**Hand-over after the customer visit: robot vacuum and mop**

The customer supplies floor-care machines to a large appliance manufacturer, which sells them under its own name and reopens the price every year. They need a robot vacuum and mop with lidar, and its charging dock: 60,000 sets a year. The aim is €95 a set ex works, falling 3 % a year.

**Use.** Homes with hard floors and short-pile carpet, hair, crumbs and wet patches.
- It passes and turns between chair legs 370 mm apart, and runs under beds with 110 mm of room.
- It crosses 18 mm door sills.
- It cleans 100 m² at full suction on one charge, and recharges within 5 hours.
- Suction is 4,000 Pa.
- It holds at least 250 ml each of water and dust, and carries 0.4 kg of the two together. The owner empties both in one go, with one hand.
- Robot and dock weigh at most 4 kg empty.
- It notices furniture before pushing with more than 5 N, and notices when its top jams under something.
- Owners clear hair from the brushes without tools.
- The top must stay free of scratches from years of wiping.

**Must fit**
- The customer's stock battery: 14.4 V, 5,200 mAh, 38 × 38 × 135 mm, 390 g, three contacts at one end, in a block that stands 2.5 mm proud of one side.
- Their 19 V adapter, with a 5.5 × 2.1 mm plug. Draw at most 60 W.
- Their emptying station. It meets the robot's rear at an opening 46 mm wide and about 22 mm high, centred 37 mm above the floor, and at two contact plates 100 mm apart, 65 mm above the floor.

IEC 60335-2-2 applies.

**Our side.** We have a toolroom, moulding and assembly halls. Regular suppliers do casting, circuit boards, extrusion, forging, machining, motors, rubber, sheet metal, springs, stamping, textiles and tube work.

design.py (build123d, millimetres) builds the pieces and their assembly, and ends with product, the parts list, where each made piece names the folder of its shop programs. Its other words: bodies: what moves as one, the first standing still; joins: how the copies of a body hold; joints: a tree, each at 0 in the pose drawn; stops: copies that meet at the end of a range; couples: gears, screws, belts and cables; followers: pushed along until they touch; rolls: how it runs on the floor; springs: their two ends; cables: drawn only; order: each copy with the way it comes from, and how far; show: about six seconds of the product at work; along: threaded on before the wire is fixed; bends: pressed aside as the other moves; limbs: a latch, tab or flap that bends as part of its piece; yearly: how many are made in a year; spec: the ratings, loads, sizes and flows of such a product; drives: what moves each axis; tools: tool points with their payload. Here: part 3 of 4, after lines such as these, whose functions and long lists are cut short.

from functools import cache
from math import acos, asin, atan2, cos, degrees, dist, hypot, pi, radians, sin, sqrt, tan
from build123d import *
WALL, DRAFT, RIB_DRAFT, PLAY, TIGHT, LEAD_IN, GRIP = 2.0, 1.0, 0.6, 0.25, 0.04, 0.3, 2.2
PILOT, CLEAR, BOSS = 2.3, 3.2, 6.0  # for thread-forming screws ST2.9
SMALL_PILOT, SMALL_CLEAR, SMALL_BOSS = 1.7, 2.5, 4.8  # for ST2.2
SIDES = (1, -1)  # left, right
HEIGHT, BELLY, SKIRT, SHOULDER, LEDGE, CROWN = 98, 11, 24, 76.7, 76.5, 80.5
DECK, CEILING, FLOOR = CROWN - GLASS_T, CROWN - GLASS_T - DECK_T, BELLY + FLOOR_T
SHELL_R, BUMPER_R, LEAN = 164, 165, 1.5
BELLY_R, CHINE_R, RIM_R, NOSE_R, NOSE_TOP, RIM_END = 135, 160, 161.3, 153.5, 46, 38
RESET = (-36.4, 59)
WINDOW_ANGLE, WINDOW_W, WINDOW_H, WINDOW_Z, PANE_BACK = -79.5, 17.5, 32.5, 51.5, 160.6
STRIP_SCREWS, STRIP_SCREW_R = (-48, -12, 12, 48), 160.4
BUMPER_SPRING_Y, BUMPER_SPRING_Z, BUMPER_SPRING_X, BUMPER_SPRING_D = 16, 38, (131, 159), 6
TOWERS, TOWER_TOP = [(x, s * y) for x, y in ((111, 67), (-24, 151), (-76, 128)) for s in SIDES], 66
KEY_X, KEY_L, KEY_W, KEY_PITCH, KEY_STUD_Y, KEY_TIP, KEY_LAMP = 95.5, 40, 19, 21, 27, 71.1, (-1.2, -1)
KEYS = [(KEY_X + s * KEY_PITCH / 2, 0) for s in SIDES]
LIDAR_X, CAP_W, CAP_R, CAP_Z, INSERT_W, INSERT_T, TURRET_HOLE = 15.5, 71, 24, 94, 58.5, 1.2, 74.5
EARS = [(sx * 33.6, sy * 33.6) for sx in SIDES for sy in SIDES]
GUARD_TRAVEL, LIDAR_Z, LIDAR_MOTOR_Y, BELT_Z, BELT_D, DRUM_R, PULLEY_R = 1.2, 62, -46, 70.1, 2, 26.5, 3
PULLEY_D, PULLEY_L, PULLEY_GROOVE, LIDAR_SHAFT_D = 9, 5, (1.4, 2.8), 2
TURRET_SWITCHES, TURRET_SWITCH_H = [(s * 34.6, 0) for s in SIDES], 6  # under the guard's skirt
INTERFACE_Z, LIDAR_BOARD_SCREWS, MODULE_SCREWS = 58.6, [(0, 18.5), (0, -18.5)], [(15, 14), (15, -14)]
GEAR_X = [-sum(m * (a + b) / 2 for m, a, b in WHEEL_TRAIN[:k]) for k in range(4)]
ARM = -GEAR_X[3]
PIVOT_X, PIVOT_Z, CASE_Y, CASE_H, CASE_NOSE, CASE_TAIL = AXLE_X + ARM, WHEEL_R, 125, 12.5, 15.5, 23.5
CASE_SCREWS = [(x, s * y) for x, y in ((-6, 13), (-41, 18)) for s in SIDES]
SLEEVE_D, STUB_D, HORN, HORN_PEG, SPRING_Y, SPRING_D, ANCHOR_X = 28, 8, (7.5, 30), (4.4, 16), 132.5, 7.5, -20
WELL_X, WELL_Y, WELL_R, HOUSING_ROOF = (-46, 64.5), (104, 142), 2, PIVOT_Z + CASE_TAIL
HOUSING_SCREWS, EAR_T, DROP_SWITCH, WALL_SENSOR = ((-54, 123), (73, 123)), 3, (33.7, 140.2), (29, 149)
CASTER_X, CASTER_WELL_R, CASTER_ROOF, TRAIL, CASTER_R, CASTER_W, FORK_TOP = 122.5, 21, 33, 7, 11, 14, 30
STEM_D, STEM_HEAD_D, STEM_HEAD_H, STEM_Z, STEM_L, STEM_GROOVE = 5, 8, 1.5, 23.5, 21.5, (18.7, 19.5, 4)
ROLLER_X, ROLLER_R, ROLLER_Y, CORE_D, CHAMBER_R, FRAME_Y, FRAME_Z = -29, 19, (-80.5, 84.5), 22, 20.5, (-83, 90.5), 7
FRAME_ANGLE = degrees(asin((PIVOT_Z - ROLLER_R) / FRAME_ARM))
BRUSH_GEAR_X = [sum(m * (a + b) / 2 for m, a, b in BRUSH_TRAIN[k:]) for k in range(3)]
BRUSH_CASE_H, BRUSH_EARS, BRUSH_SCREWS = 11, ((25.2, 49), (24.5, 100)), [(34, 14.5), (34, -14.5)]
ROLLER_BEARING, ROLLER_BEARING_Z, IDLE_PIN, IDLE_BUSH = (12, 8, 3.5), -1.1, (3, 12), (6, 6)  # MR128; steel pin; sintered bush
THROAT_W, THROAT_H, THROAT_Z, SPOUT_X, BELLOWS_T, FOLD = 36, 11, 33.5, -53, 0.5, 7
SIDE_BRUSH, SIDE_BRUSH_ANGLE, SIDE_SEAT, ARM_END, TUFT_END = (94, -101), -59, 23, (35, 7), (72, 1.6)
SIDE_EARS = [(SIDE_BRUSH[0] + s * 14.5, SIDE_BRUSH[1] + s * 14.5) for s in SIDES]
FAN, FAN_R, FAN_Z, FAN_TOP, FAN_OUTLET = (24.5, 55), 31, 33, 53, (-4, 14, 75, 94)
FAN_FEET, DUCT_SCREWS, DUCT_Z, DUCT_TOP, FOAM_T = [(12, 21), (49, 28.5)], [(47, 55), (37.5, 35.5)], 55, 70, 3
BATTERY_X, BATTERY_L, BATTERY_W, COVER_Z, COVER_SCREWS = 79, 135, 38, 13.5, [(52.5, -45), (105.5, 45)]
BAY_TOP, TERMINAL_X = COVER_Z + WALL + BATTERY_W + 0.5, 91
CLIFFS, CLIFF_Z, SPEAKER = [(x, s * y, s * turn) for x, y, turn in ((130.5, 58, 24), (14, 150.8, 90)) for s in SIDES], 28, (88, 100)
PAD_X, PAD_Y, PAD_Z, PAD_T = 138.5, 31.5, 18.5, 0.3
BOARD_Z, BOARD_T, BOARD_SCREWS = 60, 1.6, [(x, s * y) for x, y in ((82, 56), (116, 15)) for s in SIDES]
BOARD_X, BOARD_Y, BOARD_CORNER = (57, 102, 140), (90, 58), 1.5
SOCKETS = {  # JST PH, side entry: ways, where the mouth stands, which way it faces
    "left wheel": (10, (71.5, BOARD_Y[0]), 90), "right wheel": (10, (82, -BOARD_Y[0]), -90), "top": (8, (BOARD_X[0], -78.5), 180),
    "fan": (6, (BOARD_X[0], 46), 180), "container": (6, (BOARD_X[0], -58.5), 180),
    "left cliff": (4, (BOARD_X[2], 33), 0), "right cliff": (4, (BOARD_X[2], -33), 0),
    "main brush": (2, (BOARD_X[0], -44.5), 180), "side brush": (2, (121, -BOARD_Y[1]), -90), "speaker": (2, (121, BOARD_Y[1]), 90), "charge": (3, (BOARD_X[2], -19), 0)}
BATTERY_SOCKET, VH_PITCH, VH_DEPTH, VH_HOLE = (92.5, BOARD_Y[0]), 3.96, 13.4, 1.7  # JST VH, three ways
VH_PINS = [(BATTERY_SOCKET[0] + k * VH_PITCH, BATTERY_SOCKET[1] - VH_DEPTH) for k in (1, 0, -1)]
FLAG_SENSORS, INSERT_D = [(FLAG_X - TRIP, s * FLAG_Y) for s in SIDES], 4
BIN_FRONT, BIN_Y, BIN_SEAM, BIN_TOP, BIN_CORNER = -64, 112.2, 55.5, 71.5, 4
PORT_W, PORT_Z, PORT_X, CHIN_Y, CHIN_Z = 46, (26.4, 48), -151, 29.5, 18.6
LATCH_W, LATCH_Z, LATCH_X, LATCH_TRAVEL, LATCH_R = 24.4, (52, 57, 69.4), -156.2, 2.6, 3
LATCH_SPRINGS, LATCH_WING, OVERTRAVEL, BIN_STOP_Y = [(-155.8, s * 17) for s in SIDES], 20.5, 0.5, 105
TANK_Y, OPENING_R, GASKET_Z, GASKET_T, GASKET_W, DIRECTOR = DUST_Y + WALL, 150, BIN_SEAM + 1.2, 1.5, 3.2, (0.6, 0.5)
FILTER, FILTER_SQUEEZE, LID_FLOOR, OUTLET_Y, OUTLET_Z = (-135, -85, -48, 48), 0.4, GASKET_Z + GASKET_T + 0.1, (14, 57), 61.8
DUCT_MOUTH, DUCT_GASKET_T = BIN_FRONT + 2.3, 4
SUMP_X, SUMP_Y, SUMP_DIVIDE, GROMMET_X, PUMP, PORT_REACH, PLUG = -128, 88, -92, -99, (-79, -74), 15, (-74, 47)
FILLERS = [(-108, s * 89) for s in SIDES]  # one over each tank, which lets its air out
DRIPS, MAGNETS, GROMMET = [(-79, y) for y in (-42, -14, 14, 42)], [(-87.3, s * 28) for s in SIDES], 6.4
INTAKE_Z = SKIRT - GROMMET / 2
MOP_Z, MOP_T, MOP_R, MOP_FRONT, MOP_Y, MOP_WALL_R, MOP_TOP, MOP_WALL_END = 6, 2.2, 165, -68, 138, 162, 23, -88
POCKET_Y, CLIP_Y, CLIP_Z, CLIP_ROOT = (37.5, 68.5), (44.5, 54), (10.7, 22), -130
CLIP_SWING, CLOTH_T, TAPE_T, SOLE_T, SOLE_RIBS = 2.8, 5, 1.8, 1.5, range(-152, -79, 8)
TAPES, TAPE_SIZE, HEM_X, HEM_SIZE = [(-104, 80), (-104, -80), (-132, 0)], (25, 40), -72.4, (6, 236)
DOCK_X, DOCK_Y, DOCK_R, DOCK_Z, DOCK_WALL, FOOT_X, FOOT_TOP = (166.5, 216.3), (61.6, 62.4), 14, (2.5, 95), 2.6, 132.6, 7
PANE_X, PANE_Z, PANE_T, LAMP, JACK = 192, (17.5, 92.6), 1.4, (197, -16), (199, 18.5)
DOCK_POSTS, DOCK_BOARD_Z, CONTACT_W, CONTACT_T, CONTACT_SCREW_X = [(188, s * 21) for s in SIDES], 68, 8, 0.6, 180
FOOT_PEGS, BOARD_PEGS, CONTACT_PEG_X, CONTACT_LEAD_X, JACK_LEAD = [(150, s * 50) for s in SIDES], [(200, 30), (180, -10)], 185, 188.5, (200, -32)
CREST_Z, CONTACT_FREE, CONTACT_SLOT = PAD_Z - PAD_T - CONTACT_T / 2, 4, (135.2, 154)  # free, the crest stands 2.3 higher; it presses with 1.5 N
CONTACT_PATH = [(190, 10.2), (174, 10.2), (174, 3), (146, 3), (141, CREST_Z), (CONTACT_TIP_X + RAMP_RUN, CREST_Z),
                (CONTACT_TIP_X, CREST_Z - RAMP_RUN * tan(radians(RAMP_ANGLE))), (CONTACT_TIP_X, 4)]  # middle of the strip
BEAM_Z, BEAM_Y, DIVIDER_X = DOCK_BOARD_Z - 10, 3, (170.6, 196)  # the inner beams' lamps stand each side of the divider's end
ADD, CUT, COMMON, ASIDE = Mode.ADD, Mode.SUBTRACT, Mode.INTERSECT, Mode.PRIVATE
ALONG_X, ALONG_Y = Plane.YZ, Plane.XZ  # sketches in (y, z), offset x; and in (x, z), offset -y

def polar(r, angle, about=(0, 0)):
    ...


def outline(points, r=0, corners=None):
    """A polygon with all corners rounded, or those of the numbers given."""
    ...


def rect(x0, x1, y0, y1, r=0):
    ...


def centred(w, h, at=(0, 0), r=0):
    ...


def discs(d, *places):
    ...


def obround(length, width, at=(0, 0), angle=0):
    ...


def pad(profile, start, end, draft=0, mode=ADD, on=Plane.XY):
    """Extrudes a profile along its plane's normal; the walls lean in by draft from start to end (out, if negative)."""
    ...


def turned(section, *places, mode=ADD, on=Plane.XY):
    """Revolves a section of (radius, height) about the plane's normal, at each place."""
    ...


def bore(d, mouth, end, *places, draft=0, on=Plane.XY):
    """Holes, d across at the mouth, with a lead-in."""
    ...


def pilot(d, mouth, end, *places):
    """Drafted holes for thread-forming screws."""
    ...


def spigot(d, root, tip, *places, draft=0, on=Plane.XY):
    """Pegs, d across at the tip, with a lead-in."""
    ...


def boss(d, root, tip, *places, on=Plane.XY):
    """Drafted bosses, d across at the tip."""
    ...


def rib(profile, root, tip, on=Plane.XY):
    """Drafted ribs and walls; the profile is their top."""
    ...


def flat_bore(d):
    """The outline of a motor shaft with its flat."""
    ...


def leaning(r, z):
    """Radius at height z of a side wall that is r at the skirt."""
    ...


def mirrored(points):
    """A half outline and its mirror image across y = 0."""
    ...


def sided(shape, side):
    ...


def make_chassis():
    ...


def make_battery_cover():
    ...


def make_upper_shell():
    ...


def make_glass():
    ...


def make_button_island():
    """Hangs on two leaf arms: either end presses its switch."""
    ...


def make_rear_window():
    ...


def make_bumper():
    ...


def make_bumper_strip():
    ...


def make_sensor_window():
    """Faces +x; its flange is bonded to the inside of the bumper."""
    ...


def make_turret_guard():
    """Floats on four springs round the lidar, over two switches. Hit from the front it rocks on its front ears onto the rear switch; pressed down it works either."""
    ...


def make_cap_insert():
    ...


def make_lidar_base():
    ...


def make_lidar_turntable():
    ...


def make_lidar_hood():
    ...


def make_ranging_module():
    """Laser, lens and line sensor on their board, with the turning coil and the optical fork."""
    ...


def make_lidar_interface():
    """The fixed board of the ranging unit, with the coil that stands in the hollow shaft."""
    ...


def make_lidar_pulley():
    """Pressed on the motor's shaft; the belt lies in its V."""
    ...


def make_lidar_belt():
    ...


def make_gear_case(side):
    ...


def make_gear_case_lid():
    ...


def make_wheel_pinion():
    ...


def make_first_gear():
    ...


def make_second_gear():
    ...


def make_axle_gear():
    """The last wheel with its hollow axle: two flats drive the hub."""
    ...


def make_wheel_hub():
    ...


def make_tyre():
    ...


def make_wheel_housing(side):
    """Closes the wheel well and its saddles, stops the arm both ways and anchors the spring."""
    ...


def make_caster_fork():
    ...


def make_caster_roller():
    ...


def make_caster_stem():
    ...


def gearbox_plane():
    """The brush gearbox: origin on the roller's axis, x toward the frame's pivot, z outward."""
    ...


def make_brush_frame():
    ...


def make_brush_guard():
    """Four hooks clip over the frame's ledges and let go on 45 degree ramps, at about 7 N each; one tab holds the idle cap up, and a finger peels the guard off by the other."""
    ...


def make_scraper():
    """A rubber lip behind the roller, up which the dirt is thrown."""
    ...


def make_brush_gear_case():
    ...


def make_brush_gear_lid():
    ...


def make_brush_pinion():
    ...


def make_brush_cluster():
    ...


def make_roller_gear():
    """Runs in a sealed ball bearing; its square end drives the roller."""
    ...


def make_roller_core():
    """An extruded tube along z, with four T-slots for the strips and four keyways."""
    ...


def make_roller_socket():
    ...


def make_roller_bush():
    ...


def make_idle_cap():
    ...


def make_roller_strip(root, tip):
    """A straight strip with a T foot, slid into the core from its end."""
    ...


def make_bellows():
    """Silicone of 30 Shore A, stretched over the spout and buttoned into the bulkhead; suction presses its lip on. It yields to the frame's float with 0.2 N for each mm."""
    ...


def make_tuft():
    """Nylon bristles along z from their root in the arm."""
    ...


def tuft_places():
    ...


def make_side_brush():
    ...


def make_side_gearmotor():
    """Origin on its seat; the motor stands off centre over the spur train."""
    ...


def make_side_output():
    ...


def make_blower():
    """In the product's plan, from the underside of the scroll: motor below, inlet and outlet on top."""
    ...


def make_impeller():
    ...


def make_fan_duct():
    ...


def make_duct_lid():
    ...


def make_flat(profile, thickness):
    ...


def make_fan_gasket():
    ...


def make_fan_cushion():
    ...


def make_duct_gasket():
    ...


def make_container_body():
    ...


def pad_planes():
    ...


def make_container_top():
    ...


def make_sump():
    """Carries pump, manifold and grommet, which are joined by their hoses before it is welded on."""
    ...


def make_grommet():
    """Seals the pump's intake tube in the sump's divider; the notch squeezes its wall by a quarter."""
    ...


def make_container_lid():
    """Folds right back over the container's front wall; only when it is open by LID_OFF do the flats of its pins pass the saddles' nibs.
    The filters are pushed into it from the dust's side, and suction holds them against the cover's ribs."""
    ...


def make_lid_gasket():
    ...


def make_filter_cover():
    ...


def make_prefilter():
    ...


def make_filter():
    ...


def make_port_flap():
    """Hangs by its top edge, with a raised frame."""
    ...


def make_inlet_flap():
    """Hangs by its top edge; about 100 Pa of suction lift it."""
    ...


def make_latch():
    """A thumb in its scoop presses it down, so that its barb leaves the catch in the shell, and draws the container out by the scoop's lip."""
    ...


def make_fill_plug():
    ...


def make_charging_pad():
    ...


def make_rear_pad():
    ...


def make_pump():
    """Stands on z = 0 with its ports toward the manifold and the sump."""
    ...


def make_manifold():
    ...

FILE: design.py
# ---------------------------------------------------------------- mop
def make_mop_plate():
    top = MOP_Z + MOP_T
    with BuildSketch() as plan:
        add(discs(2 * MOP_R) & rect(-200, MOP_FRONT, -MOP_Y, MOP_Y))
        fillet(plan.vertices().group_by(Axis.X)[-1], 10)
    with BuildPart() as wall:
        inside = discs(2 * MOP_WALL_R - 3.6) & rect(-200, MOP_WALL_END - 1.8, -200, 200)
        pockets = lambda more: Sketch([((discs(400) - discs(2 * (MOP_WALL_R - 8.5 - more))) & rect(-200, 0, s * (POCKET_Y[0] - more), s * (POCKET_Y[1] + more))).face() for s in SIDES])
        pad(discs(2 * MOP_WALL_R) & rect(-200, MOP_WALL_END, -200, 200), MOP_TOP, top, -RIB_DRAFT)
        pad(inside - pockets(1.8), MOP_TOP, top, RIB_DRAFT, CUT)
        pad(pockets(0), top, MOP_TOP, -2.5, CUT)
        pad(rect(-100, 0, -BIN_Y - 4, BIN_Y + 4), top, MOP_TOP, -DRAFT, CUT)
        pad(rect(-200, -130, -CHIN_Y - 0.1, CHIN_Y + 0.1), CHIN_Z - 0.3, MOP_TOP, -2, CUT)
        for s in SIDES:
            pad(rect(-156, -138, s * (CLIP_Y[0] - CLIP_SWING), s * (CLIP_Y[0] + 2.2)), top + 1.5, MOP_TOP, -RIB_DRAFT, CUT)
        add(turned([(0, BELLY - 0.6), (BELLY_R, BELLY - 0.6), (CHINE_R, SKIRT - 0.6), (CHINE_R, 30), (0, 30)], mode=ASIDE) & pad(rect(-122, 0, -200, 200), 0, 40, -DRAFT, ASIDE), mode=CUT)
    with BuildPart() as plate:
        pad(plan.sketch, MOP_Z, top)
        chamfer(plate.edges().group_by(Axis.Z)[-1], 0.6)
        add(wall.part)
        # Between the hook tapes, ribs across the travel bear on the cloth's whole width
        sole = cloth_outline() - [centred(TAPE_SIZE[0] + 1, TAPE_SIZE[1] + 1, at) for at in TAPES] - discs(7, *DRIPS)
        for x in SOLE_RIBS:
            rib(sole & centred(1.2, 2 * MOP_Y, (x, 0)), MOP_Z, MOP_Z - SOLE_T)
        # Cups under the drip holes, seats of the magnets that hold the front up, bearing rib and the slots of the clips
        pad(discs(9, *DRIPS, *MAGNETS), top, BELLY)
        pad(discs(6.1, *MAGNETS), BELLY - 3, BELLY, 0, CUT)
        pad(discs(6, *DRIPS), MOP_Z, BELLY, -DRAFT, CUT)
        pad(centred(1.6, 150, (SUMP_X + 6, 0)), top, BELLY)
        for s in SIDES:
            at = (CLIP_ROOT - 2.6, s * (CLIP_Y[0] + 0.8))
            rib(centred(7.6, 5, at), top, CLIP_Z[0] + 5)
            pad(rect(CLIP_ROOT - 8, CLIP_ROOT - 0.3, s * CLIP_Y[0], s * (CLIP_Y[0] + 1.6)), CLIP_Z[0] + 2.2, CLIP_Z[0] + 5, 0, CUT)
    return plate.part


def make_mop_clip(side):
    """A leaf welded into the plate; pinched inward, its barb leaves the container's floor."""
    (y0, y1), (z0, z1), floor, face = CLIP_Y, CLIP_Z, SKIRT + WALL + 0.05, -153.5
    with BuildPart() as clip:
        pad(outline([(CLIP_ROOT - 0.3, z0 + 2.2), (CLIP_ROOT - 0.3, z0 + 8), (-146, z1 - 2), (-146, floor + 2.4), (-150.4, floor + 2.4), (-150.4, z1), (face - 1, z1), (face - 1, z0), (CLIP_ROOT - 9, z0), (CLIP_ROOT - 7, z0 + 2.2)]), -y0, -y0 - 1.6, 0, ADD, ALONG_Y)
        pad(outline([(y0 + 1.6, floor), (y0 + 2.9, floor), (y0 + 2.9, floor + 0.4), (y0 + 1.6, floor + 2.4)]), -150.4, -146, 0, ADD, ALONG_X)
        with BuildPart(mode=ASIDE) as button:
            pad(rect(face - 1, face + 5.5, z0, z1), -y0 - 1.6, -y1, DRAFT, ADD, ALONG_Y)
            pad(discs(2 * MOP_WALL_R - 1), z0, z1, 0, COMMON)
        add(button.part)
        add(pad(rect(face + 0.6, face + 4, z0 + 1.6, z1 - 1.6), -y0, -y1 + 1.8, DRAFT, ASIDE, ALONG_Y) & pad(discs(2 * MOP_WALL_R - 4), z0, z1, 0, ASIDE), mode=CUT)
    return sided(clip.part, side)


def cloth_outline():
    with BuildSketch() as plan:
        add(discs(2 * MOP_R - 14) & rect(-200, MOP_FRONT - 1, -MOP_Y + 12, MOP_Y - 12))
        fillet(plan.vertices(), 8)
    return plan.sketch


def make_cloth():
    """Thicker than the room under the plate, so that all of it presses on the floor."""
    return make_flat(cloth_outline(), CLOTH_T)


# ---------------------------------------------------------------- dock
def dock_plan(wall=0, start=DOCK_X[0], r=DOCK_R):
    half = lambda x: DOCK_Y[0] + (DOCK_Y[1] - DOCK_Y[0]) * (x - DOCK_X[0]) / (DOCK_X[1] - DOCK_X[0]) - wall
    return outline(mirrored([(start + wall, half(start + wall)), (DOCK_X[1] - wall, half(DOCK_X[1] - wall))]), r - wall)


@cache
def dock_tower(wall=0):
    return pad(dock_plan(wall), DOCK_Z[0], DOCK_Z[1] - min(wall, WALL + 0.2), RIB_DRAFT, ASIDE)


def dock_foot(wall=0):
    """The low foot, which sweeps up into the tower."""
    z = FOOT_TOP - wall
    with BuildSketch() as side:
        with BuildLine():
            Polyline((181.5, 17 - wall), (190, 17 - wall), (190, 0), (120, 0), (120, z), (162, z))
            TangentArc((162, z), (181.5, 17 - wall), tangent=(1, 0))
        make_face()
    with BuildPart() as foot:
        pad(dock_plan(wall * DOCK_WALL / WALL, FOOT_X) - discs(2 * (CASTER_WELL_R - 1 + wall), (CASTER_X, 0)), DOCK_Z[0], 20, RIB_DRAFT)
        pad(side.sketch, -99, 99, 0, COMMON, ALONG_Y)
    return foot.part


def pane_room(play=0):
    low, high = PANE_Z[0] + play, PANE_Z[1] - play
    with BuildPart() as room:
        pad(outline([(150, low - 0.5), (PANE_X - play, low), (PANE_X - play, high), (150, high + 0.5)], 4), -99, 99, 0, ADD, ALONG_Y)
        add(dock_tower(PANE_T - 0.6 * play), mode=CUT)
    return room.part


def beacon_openings():
    """Left and right of the web that ends the divider."""
    return [pad(rect(s * 1.2, s * 44, BEAM_Z - 9, BEAM_Z + 9, 2), DOCK_X[0], DOCK_X[0] + 5, 0, ASIDE, ALONG_X) for s in SIDES]


def jack_opening():
    nibs = discs(1.8, *[(JACK[0] + s * 4.9, JACK[1] + 3.5) for s in SIDES])
    return pad(obround(19, 10, JACK, 90) - nibs, DOCK_Y[0] - 3, DOCK_Y[1] + 2, 0, ASIDE, ALONG_Y)


def make_dock_shell():
    roof = DOCK_Z[1] - WALL
    with BuildPart() as shell:
        add([dock_tower(), dock_foot()])
        fillet(shell.edges().group_by(Axis.Z)[-1], 0.8)
        add([dock_tower(DOCK_WALL), dock_foot(WALL), pane_room(), *beacon_openings(), jack_opening()], mode=CUT)
        pad(Sketch([rect(*CONTACT_SLOT, s * PAD_Y - CONTACT_W / 2 - 0.5, s * PAD_Y + CONTACT_W / 2 + 0.5, 0.6).face() for s in SIDES]), FOOT_TOP - WALL - 0.5, FOOT_TOP + 1, 0, CUT)
        boss(BOSS, roof, DOCK_BOARD_Z + BOARD_T, *DOCK_POSTS)
        pilot(PILOT, DOCK_BOARD_Z + BOARD_T, roof - 5, *DOCK_POSTS)
        pad(discs(3 + TIGHT, LAMP), roof - 1, DOCK_Z[1], 0, CUT)
        boss(3.6, roof, DOCK_BOARD_Z + BOARD_T, *BOARD_PEGS)
        spigot(2 - PLAY, DOCK_BOARD_Z + BOARD_T, DOCK_BOARD_Z - 0.4, *BOARD_PEGS)  # they locate the board, which the screws clamp between shell and base
        boss(4, FOOT_TOP - 1, 3, *FOOT_PEGS)
        spigot(2.5 - PLAY, 3, 1, *FOOT_PEGS)
    return shell.part


def make_dock_window():
    with BuildPart() as window:
        add(pane_room(0.1))
        add(dock_tower(), mode=COMMON)
    return window.part


def jack_hole(reach=55.2):
    return pad(discs(8.1, JACK), 51, reach, 0, ASIDE, ALONG_Y)


def make_dock_base():
    seat, screws = CONTACT_PATH[0][1] - CONTACT_T / 2, [(CONTACT_SCREW_X, s * PAD_Y) for s in SIDES]
    with BuildPart() as base:
        pad(dock_plan(DOCK_WALL + 0.2, FOOT_X) - discs(2 * (CASTER_WELL_R + 1.3), (CASTER_X, 0)), 1, 3)
        boss(9.6, 3, DOCK_BOARD_Z, *DOCK_POSTS)
        boss(SMALL_BOSS, 3, seat, *screws)
        for s in SIDES:
            rib(rect(CONTACT_SCREW_X, CONTACT_PEG_X + 3, s * PAD_Y - 1.2, s * PAD_Y + 1.2), 3, seat)
            spigot(2 - PLAY, seat, seat + 1.4, (CONTACT_PEG_X, s * PAD_Y))
            pad(rect(CONTACT_PATH[3][0] - 3, CONTACT_PATH[2][0] + 2, s * PAD_Y - CONTACT_W / 2 - 0.5, s * PAD_Y + CONTACT_W / 2 + 0.5, 1), 2, 3, 0, CUT)
        # The divider shades each inner beam from the other side: they overlap within 4 degrees of the centre line
        rib(rect(*DIVIDER_X, -0.6, 0.6), 3, BEAM_Z + 7)
        bore(2.5, 3, 1, *FOOT_PEGS)
        rib(rect(JACK[0] - 7.5, JACK[0] + 7.5, -54, -52.4), 3, JACK[1] + 7.5)
        pad(discs(6.4, *DOCK_POSTS), DOCK_BOARD_Z - WALL, 1, -RIB_DRAFT, CUT)
        bore(CLEAR, DOCK_BOARD_Z - WALL, DOCK_BOARD_Z, *DOCK_POSTS)
        pilot(SMALL_PILOT, seat, 2.6, *screws)
        add(jack_hole(), mode=CUT)
    return base.part


def make_dock_contact():
    with BuildSketch() as section:
        with BuildLine():
            FilletPolyline(*CONTACT_PATH, radius=2.5 * CONTACT_T)
            offset(amount=CONTACT_T / 2, kind=Kind.INTERSECTION)
        make_face()
    with BuildPart() as contact:
        pad(section.sketch, -CONTACT_W / 2, CONTACT_W / 2, 0, ADD, ALONG_Y)
        pad(discs(SMALL_CLEAR, (CONTACT_SCREW_X, 0)) + discs(2, (CONTACT_PEG_X, 0)), 0, 20, 0, CUT)
    return contact.part


# ---------------------------------------------------------------- boards
def main_board_outline():
    (x0, x1, x2), (y0, y1), more = BOARD_X, BOARD_Y, 0.8  # the edge stands out beyond the sockets' mouths
    return mirrored([(x0 - more, y0 + more), (x1, y0 + more), (x1, y1 + more), (x2 - 5, y1 + more), (x2 + more, y1 - 12)])


def make_main_board():
    return make_flat(outline(main_board_outline(), BOARD_CORNER) - discs(CLEAR, *BOARD_SCREWS) - discs(VH_HOLE, *VH_PINS), BOARD_T)


def dock_board_outline():
    return mirrored([(174, 50), (210, 50)])


def make_dock_board():
    return make_flat(outline(dock_board_outline(), BOARD_CORNER) - discs(CLEAR, *DOCK_POSTS) - discs(2, *BOARD_PEGS), BOARD_T)


# ---------------------------------------------------------------- bought parts
def make_screw(d, length, tapping=True):
    head, high = {2: (4, 1.6), 2.2: (4.2, 1.8), 2.5: (5, 2.1), 2.9: (5.5, 2.4), 3: (5.6, 2.4)}[d]
    tip = [(0.1 * d, -length), (d / 2, -length + 0.8 * d)] if tapping else [(0.38 * d, -length), (d / 2, -length + 0.12 * d)]
    with BuildPart() as screw:
        turned([(0, -length), *tip, (d / 2, 0), (head / 2, 0), (head / 2, high / 2), (0.3 * head, high), (0, high)])
        pad(centred(0.5 * head, 0.2 * d) + centred(0.2 * d, 0.5 * head), high, 0.4 * high, 0, CUT)
    return screw.part


def make_ring(outside, inside, length):
    return make_flat(discs(outside) - discs(inside), length)


def make_pin(d, length):
    with BuildPart() as pin:
        turned([(0, 0), (0.4 * d, 0), (d / 2, 0.1 * d), (d / 2, length - 0.1 * d), (0.4 * d, length), (0, length)])
    return pin.part


def make_insert():
    with BuildPart() as insert:
        pad(discs(INSERT_D) - discs(3), 0, -4)
    return insert.part


def make_magnet():
    with BuildPart() as magnet:
        pad(discs(6), 0, 3)
        chamfer(magnet.edges().filter_by(GeomType.CIRCLE), 0.2)
    return magnet.part


def make_motor(d, length, nose, shaft, pitch, thread):
    """A brushed can motor behind z = 0, with two tapped holes on y."""
    with BuildPart() as motor:
        turned([(0, -length), (d / 2, -length), (d / 2, -0.8), (d / 2 - 0.8, 0), (nose / 2, 0), (nose / 2, 1.5), (0, 1.5)])
        pad(centred(2.4, 0.5, (0, d / 2 - 3)) + centred(2.4, 0.5, (0, 3 - d / 2)), -length, -length - 1.5)
        pad(discs(shaft + 0.04), -length, 2, 0, CUT)
        pad(discs(thread, (0, pitch / 2), (0, -pitch / 2)), 0, -3.5, 0, CUT)
    return motor.part


def make_motor_shaft(d, start, end, flat=0):
    """Its pinion stands on the shoulder where the flat begins."""
    with BuildPart() as shaft:
        pad(discs(d), start, flat or end)
        if flat:
            pad(flat_bore(d), flat, end)
    return shaft.part


def make_encoder_board():
    with BuildPart() as board:
        pad(discs(22) - discs(4), -1.2, 0)
        pad(centred(3, 4, (8.5, 0)) + centred(4, 3, (0, 8.5)), -1.2, -3)
    return board.part


def make_box(x, y, z, r=0):
    return make_flat(centred(x, y, r=r), z)


def make_battery():
    """Eight 18650 cells, two by two in two rows, with their protection board, in a sleeve; the terminal block on the left end lets it into the bay one way only."""
    with BuildPart() as pack:
        pad(centred(BATTERY_W, BATTERY_W, (0, BATTERY_W / 2), 9), -BATTERY_L / 2, BATTERY_L / 2, 0, ADD, ALONG_Y)
        pad(centred(11.4, 3.2, (TERMINAL_X - BATTERY_X, BATTERY_L / 2 - 1.6), 1.5), BATTERY_W - 10, BATTERY_W + 2.5)
    return pack.part


def make_socket(ways):
    """JST PH side-entry socket with its keyed plug; the mouth is at the origin and faces +x."""
    with BuildPart() as socket:
        pad(rect(-6, 0, -ways - 1.95, ways + 1.95), 0, 5.5)
        pad(rect(0, 2, -ways - 0.9, ways + 0.9), 0.6, 4.9)
        pad(rect(-3, 0.1, -0.8, 0.8), 5, 5.5, 0, CUT)
    return socket.part


def make_battery_socket():
    """JST VH side-entry header with its latching plug; the mouth is at the origin and faces +x."""
    half = 1.5 * VH_PITCH
    with BuildPart() as socket:
        pad(rect(-VH_DEPTH - 1.5, 0, -half, half), 0, 8.5)
        pad(rect(0, 3, -half + 0.1, half - 0.1), 0.5, 7)
        pad(rect(-6, 2, -2.5, 2.5), 7, 10)
    return socket.part


def make_turret_switch():
    with BuildPart() as switch:
        pad(centred(4.6, 7), 0, TURRET_SWITCH_H)
        pad(discs(1.7), 1.5, TURRET_SWITCH_H, 0, CUT)
    return switch.part


def make_turret_plunger():
    return make_pin(1.6, CEILING - 2 * WALL - LIDAR_Z - 3.5)


def make_cliff_sensor():
    """Hangs by its flange; two barbs catch under the chassis."""
    with BuildPart() as sensor:
        pad(centred(11, 21, r=1), 0, 1.5)
        pad(centred(8, 18, r=0.6), -9.5, 0)
        for s in SIDES:
            pad(outline([(s * 9, -WALL - 0.05), (s * 9.6, -WALL - 0.05), (s * 9, -WALL - 2.5)]), -2, 2, 0, ADD, ALONG_X)
        pad(centred(9, 1), -9.5, -6, 0, CUT)
    return sensor.part


def make_drop_switch():
    """Subminiature microswitch, with its button toward -z."""
    with BuildPart() as switch:
        pad(centred(12.9, 5.9), 0, 6.5)
        pad(centred(1.2, 2.6, (-1.5, 0)), 0, -0.7)
    return switch.part


def make_drop_lever():
    """The horn's peg presses it 2 mm in the last four degrees of the wheel's drop."""
    with BuildPart() as lever:
        pad(outline([(-4, 0), (-3.8, 0), (2, -6.3), (3.6, -6.3), (3.6, -6.45), (1.93, -6.45)]), -1.5, 1.5, 0, ADD, ALONG_Y)
    return lever.part


def make_interrupter():
    with BuildPart() as sensor:
        pad(centred(5, 9), 0, 7)
        pad(centred(6, 3), 2, 7, 0, CUT)
    return sensor.part


def make_tact_switch(height):
    with BuildPart() as switch:
        pad(centred(6, 6), 0, min(3.5, height - 1))
        pad(discs(3.4), 0, height)
    return switch.part


def make_speaker():
    with BuildPart() as speaker:
        turned([(0, 1.5), (12, 0.6), (12, 0), (14, 0), (14, 2.5), (8, 4), (8, 6), (0, 6)])
    return speaker.part


def make_container_contacts(width, height, depth, pins=0):
    """One half of a four-way spring-pin connector, along z; the pins are drawn pressed in."""
    with BuildPart() as half:
        pad(centred(width, height), pins, depth)
        if pins:
            pad(discs(1.5, *[(2.5 * k - 3.75, 0) for k in range(4)]), 0, pins)
        pad(centred(width + 2, height + 2), depth, depth + 1.2)
    return half.part


def make_jack():
    with BuildPart() as jack:
        turned([(0, -13), (3.25, -13), (3.25, -8), (4, -8), (4, 0), (5, 0), (5, 2), (2.8, 2), (2.8, -7), (1, -7), (1, 0.5), (0, 0.5)])
    return jack.part


def make_jack_nut():
    with BuildPart() as nut:
        with BuildSketch():
            RegularPolygon(5.5, 6, major_radius=False)
            Circle(4, mode=CUT)
        extrude(amount=2)
    return nut.part


def make_clip():
    """Closes into the stem's groove as the caster is pushed in from below, and springs open above the bearing."""
    with BuildPart() as ring:
        Torus(STEM_D / 2 + 0.05, 0.3, major_angle=315)
    return ring.part


def make_foot():
    with BuildPart() as foot:
        turned([(0, -1), (4.2, -1), (5, 0), (0, 0)])
    return foot.part


def make_light_pipe():
    with BuildPart() as pipe:
        turned([(0, -21), (1.5, -21), (1.5, 0), (0, 0.2)])
    return pipe.part


# ---------------------------------------------------------------- places
def at(x, y, z=0, turn=0):
    return Location((x, y, z), (0, 0, turn))


def facing(origin, way, x=None):
    """z along way."""
    return Plane(origin, x or ((0, 1, 0) if way[0] else (1, 0, 0)), way).location


UP, DOWN, FORE, AFT, LEFT, RIGHT = (0, 0, 1), (0, 0, -1), (1, 0, 0), (-1, 0, 0), (0, 1, 0), (0, -1, 0)
FLIP, BOARD_TOP, NAMES = Rot(180, 0, 0), BOARD_Z + BOARD_T, ("left", "right")
WHEEL_MOTOR_L, BRUSH_MOTOR_L, LIDAR_MOTOR_L, DROP_SWITCH_Z = 31, 38, 12.5, HOUSING_ROOF + WALL + 6.45
SPRING_Z, HORN_X = PIVOT_Z + HORN[1], PIVOT_X + HORN[0] - HORN_PEG[0] / 2 - 0.2
BRUSH_MOTOR = polar(BRUSH_GEAR_X[0], FRAME_ANGLE, (ROLLER_X, ROLLER_R))
# A wheel's spring gives 9 N at the tyre, less than its share of the weight even without mop and water: the robot sits on its stops, with brush and cloth on the floor.
SPRINGS = {  # wire, outside, active coils, free length, fitted length, ends
    "wheel": (0.8, SPRING_D, 36, 44, HORN_X - ANCHOR_X, "hooks"), "bumper": (0.45, BUMPER_SPRING_D, 11, 34, BUMPER_SPRING_X[1] - BUMPER_SPRING_X[0], "closed"),
    "guard": (0.4, 8.8, 4, 13, CEILING - 2 * WALL - LIDAR_Z, "closed"), "latch": (0.35, 4, 11, 22, LATCH_Z[2] - 2 - PORT_Z[1] - WALL - 0.2, "closed")}
INITIAL_TENSION = 2.5  # N, wound into the wheel spring


def make_spring(name):
    # The wheel spring's hooks go round the post and the peg at its ends, and are 80 apart inside
    wire, outside, _, _, fitted, _ = SPRINGS[name]
    return make_ring(outside, outside - 2 * wire, fitted)


if __name__ == "__main__":
    arms = [facing((PIVOT_X, s * CASE_Y, PIVOT_Z), (0, s, 0)) for s in SIDES]
    axles = [arm * Pos(-ARM, 0) for arm in arms]
    gearbox, lidar, caster = gearbox_plane().location, at(LIDAR_X, 0), at(CASTER_X, 0)
    brush_motor, lidar_motor = gearbox * Pos(BRUSH_GEAR_X[0], 0), at(LIDAR_X, LIDAR_MOTOR_Y, LIDAR_Z, 90)
    roller = facing((ROLLER_X, ROLLER_Y[0], ROLLER_R), LEFT, gearbox_plane().x_dir)
    side_brush, switches = at(*SIDE_BRUSH, 0, SIDE_BRUSH_ANGLE), [facing((DROP_SWITCH[0], s * DROP_SWITCH[1], DROP_SWITCH_Z), AFT, DOWN) for s in SIDES]
    sockets = lambda ways: [at(*where, BOARD_TOP, turn) for n, where, turn in SOCKETS.values() if n == ways]
    copies = lambda piece, places: [place * piece for place in places]
    down = lambda z, places: [at(*p, z) for p in places]
    up = lambda z, places: [at(*p, z) * FLIP for p in places]
    st29, st22 = make_screw(2.9, 9.5), make_screw(2.2, 6.5)

    assembly = Compound(children=[
        Location() * make_chassis(),  # Chassis-1
        Location() * make_upper_shell(),  # Upper shell-1
        *copies(st29, up(TOWER_TOP - WALL, TOWERS)),  # Shell screw
        at(0, 0, DECK) * make_glass(),  # Glass top-1
        Location() * make_button_island(),  # Button island-1
        Location() * make_rear_window(),  # Rear window-1
        Rot(0, 0, 6) * facing((1.86 - leaning(SHELL_R, 74.6), 0, 73.4), FORE) * make_box(5, 2.4, 3),  # Rear receiver-1
        Location() * make_bumper(),  # Bumper-1
        Location() * make_bumper_strip(),  # Bumper strip-1
        *copies(st22, up(SKIRT, [polar(STRIP_SCREW_R, a) for a in STRIP_SCREWS])),  # Strip screw
        *copies(make_sensor_window(), [at(0, 0, 0, a) for a in (WINDOW_ANGLE, 0)]),  # Sensor window
        *copies(make_spring("bumper"), [facing((BUMPER_SPRING_X[0], s * BUMPER_SPRING_Y, BUMPER_SPRING_Z), FORE) for s in SIDES]),  # Bumper spring
        lidar * make_turret_guard(),  # Turret guard-1
        at(LIDAR_X, 0, HEIGHT - INSERT_T) * make_cap_insert(),  # Cap insert-1
        *copies(make_spring("guard"), [lidar * p for p in down(LIDAR_Z + WALL, EARS)]),  # Guard spring
        lidar * make_lidar_base(),  # Lidar base-1
        *copies(make_turret_switch(), [lidar * p for p in down(LIDAR_Z + WALL, TURRET_SWITCHES)]),  # Turret switch
        *copies(make_turret_plunger(), [lidar * p for p in down(LIDAR_Z + WALL + 3.5, TURRET_SWITCHES)]),  # Turret plunger
        *copies(st29, [lidar * p for p in up(LIDAR_Z, EARS)]),  # Lidar screw
        at(LIDAR_X, 0, LIDAR_Z) * make_ring(26, 20, 5),  # Lidar bearing outer-1
        at(LIDAR_X, 0, LIDAR_Z) * make_ring(19.9, 17, 5),  # Lidar bearing inner-1
        lidar * make_lidar_turntable(),  # Lidar turntable-1
        lidar * make_ranging_module(),  # Ranging module-1
        *copies(st22, [lidar * p for p in down(BELT_Z + 5.1, MODULE_SCREWS)]),  # Module screw
        lidar * make_lidar_hood(),  # Lidar hood-1
        lidar * make_lidar_interface(),  # Lidar interface-1
        *copies(st22, [lidar * p for p in up(INTERFACE_Z - 1.2, LIDAR_BOARD_SCREWS)]),  # Interface screw
        lidar_motor * make_motor(24.4, LIDAR_MOTOR_L, 6.2, LIDAR_SHAFT_D, 16, 2),  # Lidar motor-1
        lidar_motor * make_motor_shaft(LIDAR_SHAFT_D, -LIDAR_MOTOR_L, 10.5),  # Lidar motor shaft-1
        *copies(make_screw(2, 4, False), [lidar_motor * Pos(0, s * 8, WALL) for s in SIDES]),  # Lidar motor screw
        at(LIDAR_X, LIDAR_MOTOR_Y, BELT_Z + PULLEY_L / 2) * FLIP * make_lidar_pulley(),  # Lidar pulley-1
        at(LIDAR_X, 0, BELT_Z) * make_lidar_belt(),  # Lidar belt-1
        arms[0] * make_gear_case(1),  # Left gear case-1
        arms[1] * make_gear_case(-1),  # Right gear case-1
        *copies(make_gear_case_lid(), arms),  # Gear case lid
        *copies(st22, [arm * p for arm in arms for p in down(CASE_H + WALL, CASE_SCREWS)]),  # Case screw
        *copies(make_motor(24.4, WHEEL_MOTOR_L, 6.4, 2, 17, 3), arms),  # Wheel motor
        *copies(make_motor_shaft(2, -WHEEL_MOTOR_L - 6.5, 7.6, 2.6), arms),  # Wheel motor shaft
        *copies(make_screw(3, 5, False), [arm * Pos(0, s * 8.5, WALL) for arm in arms for s in SIDES]),  # Wheel motor screw
        *copies(make_encoder_board(), [arm * Pos(0, 0, -WHEEL_MOTOR_L - 1.5) for arm in arms]),  # Encoder board
        *copies(make_ring(12, 2 - TIGHT / 2, 2.5), [arm * Pos(0, 0, -WHEEL_MOTOR_L - 6.3) for arm in arms]),  # Encoder magnet
        *copies(make_wheel_pinion(), arms),  # Wheel pinion
        *copies(make_first_gear(), [arm * Pos(GEAR_X[1], 0) for arm in arms]),  # First gear
        *copies(make_second_gear(), [arm * Pos(GEAR_X[2], 0) for arm in arms]),  # Second gear
        *copies(make_pin(2, 16), [arm * Pos(x, 0, -1.8) for arm in arms for x in GEAR_X[1:3]]),  # Gear pin
        *copies(make_axle_gear(), axles),  # Axle gear
        *copies(make_ring(16, 10.7, 5), [axle * Pos(0, 0, -4) for axle in axles]),  # Axle bearing outer
        *copies(make_ring(10.6, 8, 5), [axle * Pos(0, 0, -4) for axle in axles]),  # Axle bearing inner
        *copies(make_wheel_hub(), axles),  # Wheel hub
        *copies(make_tyre(), axles),  # Tyre
        *copies(st29, [axle * Pos(0, 0, -13) * FLIP for axle in axles]),  # Wheel screw
        Location() * make_wheel_housing(1),  # Left wheel housing-1
        Location() * make_wheel_housing(-1),  # Right wheel housing-1
        *copies(st29, down(PIVOT_Z + EAR_T, [(x, s * y) for s in SIDES for x, y in HOUSING_SCREWS])),  # Housing screw
        *copies(make_spring("wheel"), [facing((ANCHOR_X, s * SPRING_Y, SPRING_Z), FORE) for s in SIDES]),  # Wheel spring
        *copies(make_drop_switch(), switches),  # Drop switch
        *copies(make_drop_lever(), switches),  # Drop lever
        caster * make_caster_fork(),  # Caster fork-1
        at(CASTER_X, 0, STEM_Z) * make_caster_stem(),  # Caster stem-1
        at(CASTER_X, 0, STEM_Z + STEM_GROOVE[0] + 0.4) * make_clip(),  # Caster clip-1
        facing((CASTER_X - TRAIL, 0, CASTER_R), LEFT) * make_caster_roller(),  # Caster roller-1
        facing((CASTER_X - TRAIL, -11, CASTER_R), LEFT) * make_pin(3, 22),  # Caster pin-1
        Location() * make_brush_frame(),  # Brush frame-1
        at(ROLLER_X, 0) * make_brush_guard(),  # Brush guard-1
        at(ROLLER_X, 0) * make_scraper(),  # Scraper-1
        gearbox * make_brush_gear_case(),  # Brush gear case-1
        gearbox * make_brush_gear_lid(),  # Brush gear lid-1
        *copies(st22, [gearbox * p for p in down(BRUSH_CASE_H + WALL, BRUSH_SCREWS)]),  # Brush lid screw
        *copies(make_screw(2.2, 19), [gearbox * p for p in down(BRUSH_CASE_H + WALL, [polar(r, a) for r, a in BRUSH_EARS])]),  # Gearbox screw
        brush_motor * make_motor(27.7, BRUSH_MOTOR_L, 10, 2.3, 16, 2.5),  # Brush motor-1
        brush_motor * make_motor_shaft(2.3, -BRUSH_MOTOR_L, 10.7, 6.2),  # Brush motor shaft-1
        *copies(make_screw(2.5, 5, False), [brush_motor * Pos(0, s * 8, WALL) for s in SIDES]),  # Brush motor screw
        brush_motor * make_brush_pinion(),  # Brush pinion-1
        gearbox * Pos(BRUSH_GEAR_X[1], 0) * make_brush_cluster(),  # Brush cluster-1
        gearbox * Pos(BRUSH_GEAR_X[1], 0) * make_pin(2.5, 14),  # Cluster pin-1
        gearbox * make_roller_gear(),  # Roller gear-1
        gearbox * Pos(0, 0, ROLLER_BEARING_Z) * make_ring(ROLLER_BEARING[0], 9.8, ROLLER_BEARING[2]),  # Roller bearing outer-1
        gearbox * Pos(0, 0, ROLLER_BEARING_Z) * make_ring(9.7, *ROLLER_BEARING[1:]),  # Roller bearing inner-1
        roller * Rot(0, 0, 45) * make_roller_core(),  # Roller core-1
        roller * make_roller_socket(),  # Roller socket-1

        facing((ROLLER_X, ROLLER_Y[1], ROLLER_R), RIGHT) * make_roller_bush(),  # Roller bush-1
        *copies(make_roller_strip(2, 1), [roller * Rot(0, 0, a) for a in (45, 225)]),  # Roller blade
        *copies(make_roller_strip(2.2, 4), [roller * Rot(0, 0, a) for a in (135, 315)]),  # Roller bristles
        facing((ROLLER_X, FRAME_Y[1], ROLLER_R), RIGHT) * make_idle_cap(),  # Idle cap-1
        facing((ROLLER_X, FRAME_Y[1] - 1.2, ROLLER_R), RIGHT) * make_pin(*IDLE_PIN),  # Idle pin-1
        facing((ROLLER_X, ROLLER_Y[1], ROLLER_R), RIGHT) * make_ring(IDLE_BUSH[0], IDLE_PIN[0] + 0.04, IDLE_BUSH[1]),  # Idle bearing-1
        facing((SPOUT_X, 0, THROAT_Z), AFT) * make_bellows(),  # Bellows-1
        at(*SIDE_BRUSH, SIDE_SEAT) * make_side_gearmotor(),  # Side gearmotor-1
        side_brush * Pos(0, 0, SIDE_SEAT) * make_side_output(),  # Side output shaft-1
        *copies(st29, down(SIDE_SEAT + 6, SIDE_EARS)),  # Gearmotor screw
        side_brush * make_side_brush(),  # Side brush-1
        *copies(make_tuft(), [side_brush * p for p in tuft_places()]),  # Tuft
        at(*FAN, FAN_Z - 2) * make_fan_cushion(),  # Fan cushion-1
        at(0, 0, FAN_Z) * make_blower(),  # Blower-1
        at(*FAN, FAN_Z) * make_impeller(),  # Impeller-1
        *copies(st29, down(FAN_Z + WALL, FAN_FEET)),  # Blower screw
        at(0, 0, FAN_TOP) * make_fan_gasket(),  # Fan gasket-1
        Location() * make_fan_duct(),  # Fan duct-1
        at(0, 0, DUCT_TOP) * make_duct_lid(),  # Duct lid-1
        *copies(st22, down(DUCT_Z + WALL, DUCT_SCREWS)),  # Duct screw
        facing((DUCT_MOUTH - DUCT_GASKET_T, sum(OUTLET_Y) / 2, 0), FORE) * make_duct_gasket(),  # Duct gasket-1
        at(BATTERY_X, 0, COVER_Z + WALL) * make_battery(),  # Battery-1
        at(TERMINAL_X, BATTERY_L / 2 + 1.75, BAY_TOP - 10) * make_box(11.8, 3.5, 9),  # Battery connector-1
        at(BATTERY_X, 0, COVER_Z) * make_battery_cover(),  # Battery cover-1
        *copies(st29, up(COVER_Z, COVER_SCREWS)),  # Cover screw
        at(0, 0, BOARD_Z) * make_main_board(),  # Main board-1
        *copies(make_insert(), down(BOARD_Z, BOARD_SCREWS)),  # Board insert
        *copies(make_screw(3, 5, False), down(BOARD_TOP, BOARD_SCREWS)),  # Board screw
        *copies(make_socket(10), sockets(10)),  # Socket 10 way
        *copies(make_socket(8), sockets(8)),  # Socket 8 way
        *copies(make_socket(6), sockets(6)),  # Socket 6 way
        *copies(make_socket(4), sockets(4)),  # Socket 4 way
        *copies(make_socket(3), sockets(3)),  # Socket 3 way
        *copies(make_socket(2), sockets(2)),  # Socket 2 way
        at(*BATTERY_SOCKET, BOARD_TOP, 90) * make_battery_socket(),  # Battery socket-1
        *copies(make_interrupter(), down(BOARD_TOP, FLAG_SENSORS)),  # Optical switch
        *copies(make_tact_switch(KEY_TIP - BOARD_TOP), down(BOARD_TOP, KEYS)),  # Key switch
        facing((RESET[0], -150.68, RESET[1]), RIGHT) * make_tact_switch(4.3),  # Reset switch-1
        *copies(make_cliff_sensor(), [at(x, y, CLIFF_Z, turn) for x, y, turn in CLIFFS]),  # Cliff sensor
        at(WALL_SENSOR[0], -WALL_SENSOR[1], PIVOT_Z + WALL) * make_box(12, 8, 27),  # Wall sensor-1
        at(*SPEAKER, SIDE_SEAT) * make_speaker(),  # Speaker-1
        *copies(make_charging_pad(), [at(PAD_X, s * PAD_Y, PAD_Z, 90) for s in SIDES]),  # Charging pad
        facing((BIN_FRONT + 0.3, *PLUG), FORE) * make_container_contacts(13.9, 6.9, 2.6, 0.6),  # Bay contacts-1
        facing((BIN_FRONT + 0.3, *PLUG), AFT) * make_container_contacts(11.9, 5.9, 2.85),  # Container contacts-1
        Location() * make_container_body(),  # Container body-1
        Location() * make_container_top(),  # Container top-1
        Location() * make_sump(),  # Sump-1
        Location() * make_container_lid(),  # Container lid-1
        Location() * make_filter_cover(),  # Filter cover-1
        at(0, 0, GASKET_Z) * make_lid_gasket(),  # Lid gasket-1
        at(0, 0, LID_FLOOR) * make_prefilter(),  # Prefilter-1
        at(0, 0, LID_FLOOR + 1.5) * make_filter(),  # Filter-1
        facing((PORT_X, 0, THROAT_Z + 3), AFT) * make_port_flap(),  # Port flap-1
        facing((BIN_FRONT - 2.64, 0, THROAT_Z + 1.3), (-1, 0, tan(radians(RIB_DRAFT)))) * make_inlet_flap(),  # Inlet flap-1
        Location() * make_latch(),  # Latch-1
        *copies(make_spring("latch"), down(PORT_Z[1] + WALL + 0.2, LATCH_SPRINGS)),  # Latch spring
        *copies(make_rear_pad(), [p.location for p in pad_planes()]),  # Rear pad
        *copies(make_fill_plug(), down(BIN_TOP - 1.5, FILLERS)),  # Fill plug
        at(*PUMP, BELLY + WALL) * make_pump(),  # Pump-1
        at(DRIPS[0][0], 0, BELLY + WALL) * make_manifold(),  # Manifold-1
        facing((GROMMET_X - 2.6, PUMP[1], INTAKE_Z), FORE) * make_grommet(),  # Grommet-1
        *copies(make_magnet(), down(BELLY, MAGNETS) + down(BELLY - 3, MAGNETS)),  # Magnet
        Location() * make_mop_plate(),  # Mop plate-1
        Location() * make_mop_clip(1),  # Left mop clip-1
        Location() * make_mop_clip(-1),  # Right mop clip-1
        *copies(make_box(*TAPE_SIZE, TAPE_T, 1), down(MOP_Z - TAPE_T, TAPES)),  # Hook tape
        at(HEM_X, 0, MOP_Z - TAPE_T) * make_box(*HEM_SIZE, TAPE_T, 1),  # Hem tape-1
        Location() * make_cloth(),  # Cloth-1
        Location() * make_dock_shell(),  # Dock shell-1
        Location() * make_dock_window(),  # Dock window-1
        Location() * make_dock_base(),  # Dock base-1
        at(0, 0, DOCK_BOARD_Z) * make_dock_board(),  # Dock board-1
        *copies(make_screw(2.9, 13), up(DOCK_BOARD_Z - WALL, DOCK_POSTS)),  # Dock screw
        *copies(make_dock_contact(), [at(0, s * PAD_Y) for s in SIDES]),  # Dock contact
        *copies(st22, down(CONTACT_PATH[0][1] + CONTACT_T / 2, [(CONTACT_SCREW_X, s * PAD_Y) for s in SIDES])),  # Contact screw
        facing((JACK[0], -54.1, JACK[1]), RIGHT) * make_jack(),  # Jack-1
        facing((JACK[0], -52.3, JACK[1]), LEFT) * make_jack_nut(),  # Jack nut-1
        at(*LAMP, DOCK_Z[1] - 0.2) * make_light_pipe(),  # Light pipe-1
        *copies(make_foot(), down(1, [(x, s * y) for x, y in ((150, 38), (202, 48)) for s in SIDES])),  # Dock foot
    ])


# ---------------------------------------------------------------- product
def made(material, finish, folder=None, **more):
    return {"material": material, "finish": finish, **({"folder": folder} if folder else {}), **more}


def bought(name, finish, grams, material="ABS", **more):
    return {"bought": name, "finish": finish, "grams": grams, "material": material, **more}


def tapped(d, pitch, places, mouth, end):
    return [{"male": False, "d": d, "pitch": pitch, "from": [*p, mouth], "to": [*p, end]} for p in places]


def many(name, first, last=None):
    return [f"{name}-{k}" for k in (range(first, last + 1) if last else range(1, first + 1))]


def put(names, way=None, travel=0, **more):
    names = [names] if isinstance(names, str) else names
    return {"put": [n if n[0] == "@" or n[-1].isdigit() and "-" in n else n + "-1" for n in names], **({"from": list(way), "travel": travel} if way else {}), **more}


def hinge(name, on, moves, where, axis, **more):
    return {"name": name, "type": "hinge", "on": on, "moves": moves, "at": list(where), "axis": list(axis), **more}


def slide(name, on, where, axis, travel, **more):
    return {"name": name, "type": "slide", "on": on, "moves": name, "at": list(where), "axis": list(axis), "range": [0, travel], **more}


def cable(d, finish, points, on="chassis", ends_on=None, shift=0):
    """A lead along straight runs, or shifted beside them, with bends of a little over three diameters."""
    points, through = [Vector(p) for p in points], []
    ways = [(b - a).normalized() for a, b in zip(points, points[1:])]
    side = (ways[0].cross(Vector(UP)) if abs(ways[0].Z) < 0.9 else ways[0].cross(Vector(FORE))).normalized() * shift
    spots = [(points[0] + side, ways[0])]
    for corner, before, after in zip(points[1:], ways, ways[1:]):
        back = (3.2 * d + abs(shift)) * tan(radians(before.get_angle(after)) / 2)
        spots.append((corner - before * back + side, before))
        side -= (before + after) * side.dot(after) / (1 + before.dot(after))
        spots.append((corner + after * back + side, after))
    for spot, way in [*spots, (points[-1] + side, ways[-1])]:
        if through and dist(through[-1][1], tuple(spot)) < 1:
            through.pop()
        through.append([on, [round(v, 2) for v in spot], [round(v, 3) for v in way]])
    through[-1][0] = ends_on or on
    return {"d": d, "finish": finish, "through": through}


def pair_of_leads(d, colour, points, on="chassis", ends_on=None):
    """A lead and its black return, side by side."""
    return [cable(d, f"{c} plastic", points, on, ends_on, s * (d / 2 + 0.02)) for c, s in zip((colour, "black"), SIDES)]


def lead(socket, across=0, out=0):
    """A point out from the back of that socket's plug."""
    _, where, turn = SOCKETS[socket]
    return (*polar(across, turn + 90, polar(2 + out, turn, where)), BOARD_TOP + 2.8)


WHITE, GREY, BLACK, SMOKE, NATURAL = "#ececec plastic", "#b9bbbd plastic", "black plastic", "#1c1d20 plastic", "#f2efe4 plastic"
WHEEL_MOTOR, BRUSH_MOTOR_NAME = "brushed DC motor RS-370, 12 V 3 W, 5000 rpm", "brushed DC motor RS-385, 12 V 10 W, 8500 rpm"
LIDAR_MOTOR, SIDE_MOTOR = "brushed DC motor RF-300, 5 V 0.4 W, 2100 rpm", "brushed DC motor with spur gears, 12 V 1.5 W, 50:1, 160 rpm, bushed square output with notched corners and felt seal"
BLOWER, RANGER = "brushless motor with centrifugal blower, 14.4 V 40 W, 4000 Pa, cooled by bleed air, with driver, PWM input and speed output", "laser ranging unit 5 V 1.5 W with coil coupling and optical fork"
MICROSWITCH, DETECTOR = "subminiature lever microswitch 0.1 A", "detector switch 10 mA with plunger, 0.3 N, makes after 0.5 of its 2 mm travel"
PIECES = {
    **{n: made("ABS", WHITE) for n in ("Chassis", "Upper shell", "Button island", "Bumper", "Bumper strip", "Turret guard", "Battery cover", "Left wheel housing", "Right wheel housing",
                                       "Mop plate", "Left mop clip", "Right mop clip", "Dock shell", "Dock base")},
    **{n: made("ABS", GREY) for n in ("Lidar hood", "Left gear case", "Right gear case", "Wheel hub", "Brush frame", "Brush guard", "Roller core")},
    "Gear case lid": made("acetal (POM)", GREY), "Brush gear case": made("PA6", GREY), "Brush gear lid": made("PA6", GREY),
    **{n: made("ABS", BLACK) for n in ("Lidar base", "Lidar turntable", "Fan duct", "Duct lid")},
    **{n: made("PC", SMOKE) for n in ("Rear window", "Sensor window", "Dock window")},
    **{n: made("ABS", SMOKE) for n in ("Container body", "Container top", "Sump", "Container lid", "Filter cover")},
    **{n: made("acetal (POM)", NATURAL) for n in ("Wheel pinion", "Second gear", "Brush pinion", "Roller gear", "Roller socket", "Roller bush", "Lidar pulley")},
    **{n: made("PA6", NATURAL) for n in ("First gear", "Axle gear", "Brush cluster", "Idle cap", "Caster fork")},
    **{n: made("spring steel", "steel") for n in ("Wheel spring", "Bumper spring", "Guard spring")}, "Latch spring": made("stainless steel 304", "stainless steel"),
    **{n: made("foam", "black foam") for n in ("Fan cushion", "Fan gasket", "Duct gasket", "Lid gasket")},
    **{n: made("brass C260", "nickel", set=True) for n in ("Charging pad", "Rear pad")},
    **{n: made("FR4", "green plastic") for n in ("Main board", "Dock board")},
    # The top faces of turret cap, ring and keys get a clear UV-cured hard coat before assembly; it isn't drawn
    "Cap insert": made("ABS", "#f6f6f6 plastic"), "Latch": made("acetal (POM)", SMOKE), "Caster roller": made("acetal (POM)", BLACK),
    "Tyre": made("TPE", "black rubber"), "Side brush": made("TPU", "#26282a rubber"), "Bellows": made("silicone", "black rubber"),
    "Port flap": made("rubber EPDM", "black rubber"), "Inlet flap": made("rubber EPDM", "black rubber"), "Fill plug": made("silicone", "grey rubber"), "Cloth": made("fabric", "#e4e6e8 fabric"),
    "Dock contact": made("phosphor bronze", "nickel", flexible=True), "Caster stem": made("cold-heading steel C10C", "zinc steel"),
    **{n: {"bought": "TAPPING 2.9x9.5"} for n in ("Shell screw", "Lidar screw", "Wheel screw", "Housing screw", "Gearmotor screw", "Blower screw", "Cover screw")},
    **{n: {"bought": "TAPPING 2.2x6.5"} for n in ("Strip screw", "Module screw", "Interface screw", "Case screw", "Brush lid screw", "Duct screw", "Contact screw")},
    "Gearbox screw": {"bought": "TAPPING 2.2x19"}, "Board screw": {"bought": "ISO7045 M3x5"}, "Board insert": {"bought": "INSERT M3x4"}, "Magnet": {"bought": "MAGNET 6x3"}, "Dock screw": {"bought": "TAPPING 2.9x13"},
    # The motors' screws have a locking patch; the thread-forming ones lock themselves, and flats or squares carry all torque.
    "Wheel motor screw": {"bought": "ISO7045 M3x5"}, "Brush motor screw": {"bought": "ISO7045 M2.5x5"}, "Lidar motor screw": {"bought": "ISO7045 M2x4"},
    "Gear pin": {"bought": "ISO2338 2x16"}, "Cluster pin": {"bought": "ISO2338 2.5x14"}, "Idle pin": {"bought": "ISO2338 3x12"}, "Caster pin": bought("knurled steel pin 3 x 22", "zinc steel", 1.2, "steel C45"),
    "Caster clip": bought("round-wire snap ring 0.6 for a 5 mm stem", "steel", 0.03, "spring steel", flexible=True), "Idle bearing": bought("oil-filled sintered bush 3 x 6 x 6", "bronze", 0.8, "sintered bronze"),
    **{f"Roller bearing {n}": bought("sealed ball bearing MR128-2RS, 8 x 12 x 3.5", "steel", 0.5, "bearing steel 100Cr6") for n in ("inner", "outer")},
    **{f"Axle bearing {n}": {"bought": "BEARING 688"} for n in ("inner", "outer")}, **{f"Lidar bearing {n}": {"bought": "BEARING 6803"} for n in ("inner", "outer")},
    "Jack": {"bought": "JACK 5.5x2.1"}, "Dock foot": {"bought": "FOOT 10x1"},
    "Jack nut": bought("panel nut M8x1", "nickel", 0.8, "brass C360", threads=tapped(8, 1, [(0, 0)], 0, 2)),
    "Wheel motor": bought(WHEEL_MOTOR, "zinc steel", 55, "steel DC01", threads=tapped(3, 0.5, [(0, 8.5), (0, -8.5)], 0, -3.5)), "Wheel motor shaft": bought(WHEEL_MOTOR, "steel", 1.1, "steel C45"),
    "Brush motor": bought(BRUSH_MOTOR_NAME, "zinc steel", 78, "steel DC01", threads=tapped(2.5, 0.45, [(0, 8), (0, -8)], 0, -3.5)), "Brush motor shaft": bought(BRUSH_MOTOR_NAME, "steel", 1.6, "steel C45"),
    "Lidar motor": bought(LIDAR_MOTOR, "zinc steel", 21, "steel DC01", threads=tapped(2, 0.4, [(0, 8), (0, -8)], 0, -3.5)), "Lidar motor shaft": bought(LIDAR_MOTOR, "steel", 0.6, "steel C45"),
    "Side gearmotor": bought(SIDE_MOTOR, GREY, 58), "Side output shaft": bought(SIDE_MOTOR, NATURAL, 4, "acetal (POM)"),
    "Blower": bought(BLOWER, BLACK, 135, "PA6-GF30"), "Impeller": bought(BLOWER, GREY, 35, "PA6-GF30"),
    "Ranging module": bought(RANGER, "#a9abad plastic", 30), "Lidar interface": bought(RANGER, "green plastic", 12, "FR4"),
    "Lidar belt": bought("round nitrile belt 2 x 192", "black rubber", 0.8, "rubber NBR"),  # stretched by 6 %
    "Encoder board": bought("two-channel Hall encoder board 3.3 V", "green plastic", 2, "FR4"), "Encoder magnet": bought("eight-pole encoder ring 12 x 2 x 2.5", BLACK, 1, "PA6"),
    "Battery": bought("lithium-ion pack 14.4 V 5200 mAh, 4S2P 18650, with protection board, thermistor and contact pads", "blue plastic", 390, "PVC"),
    "Battery connector": bought("three-way leaf-spring battery connector 10 A", BLACK, 1), "Grommet": bought("silicone grommet for a 4 mm tube", "grey rubber", 0.2, "silicone"),
    "Scraper": bought("rubber lip profile 14 mm, cut to length", "black rubber", 3, "rubber NR"),
    "Glass top": bought("toughened glass disc 269 x 3, cut and back-printed white", "#f6f6f6 paint", 382, "glass"),
    **{f"Socket {n} way": bought(f"JST PH socket S{n}B-PH-SM4-TB with keyed plug PHR-{n}", NATURAL, 0.2 * n, "PA6") for n in (2, 3, 4, 6, 8, 10)},
    "Battery socket": bought("JST VH socket S3P-VH with latching plug VHR-3N, 10 A", NATURAL, 1.8, "PA6"),
    "Turret switch": bought(DETECTOR, BLACK, 0.2), "Turret plunger": bought(DETECTOR, NATURAL, 0.02, "acetal (POM)"),
    "Optical switch": bought("slotted optical switch 3.3 V, 3 mm gap", BLACK, 0.4), "Key switch": bought("tactile switch 6 x 6 x 9.5, 0.25 travel, 50 mA", BLACK, 0.4),
    "Reset switch": bought("wired tactile switch 6 x 6 x 4.3, 50 mA", BLACK, 0.3), "Drop switch": bought(MICROSWITCH, BLACK, 0.8),
    "Drop lever": bought(MICROSWITCH, "stainless steel", 0.03, "stainless steel 304"),
    "Cliff sensor": bought("infrared cliff sensor 3.3 V, snap-in housing with divider", SMOKE, 4, "PC"), "Wall sensor": bought("infrared distance sensor 3.3 V", BLACK, 4),
    "Rear receiver": bought("infrared receiver 38 kHz 3.3 V", BLACK, 0.2), "Speaker": bought("speaker 28 mm, 8 ohm 1 W", BLACK, 7),
    "Bay contacts": bought("four-way spring-pin connector 2 A, 2 mm stroke", BLACK, 1), "Container contacts": bought("four-way target connector 2 A", BLACK, 1),
    "Pump": bought("diaphragm water pump 5 V 1 W", GREY, 22), "Manifold": bought("drip manifold, four outlets, with check valve", NATURAL, 5),
    "Filter": bought("H12 pleated filter 96 x 50 x 7 in a rubber sealing frame", "white plastic", 12, "TPE"), "Prefilter": bought("prefilter mesh 96 x 50 in a rubber frame", GREY, 2, "TPE"),
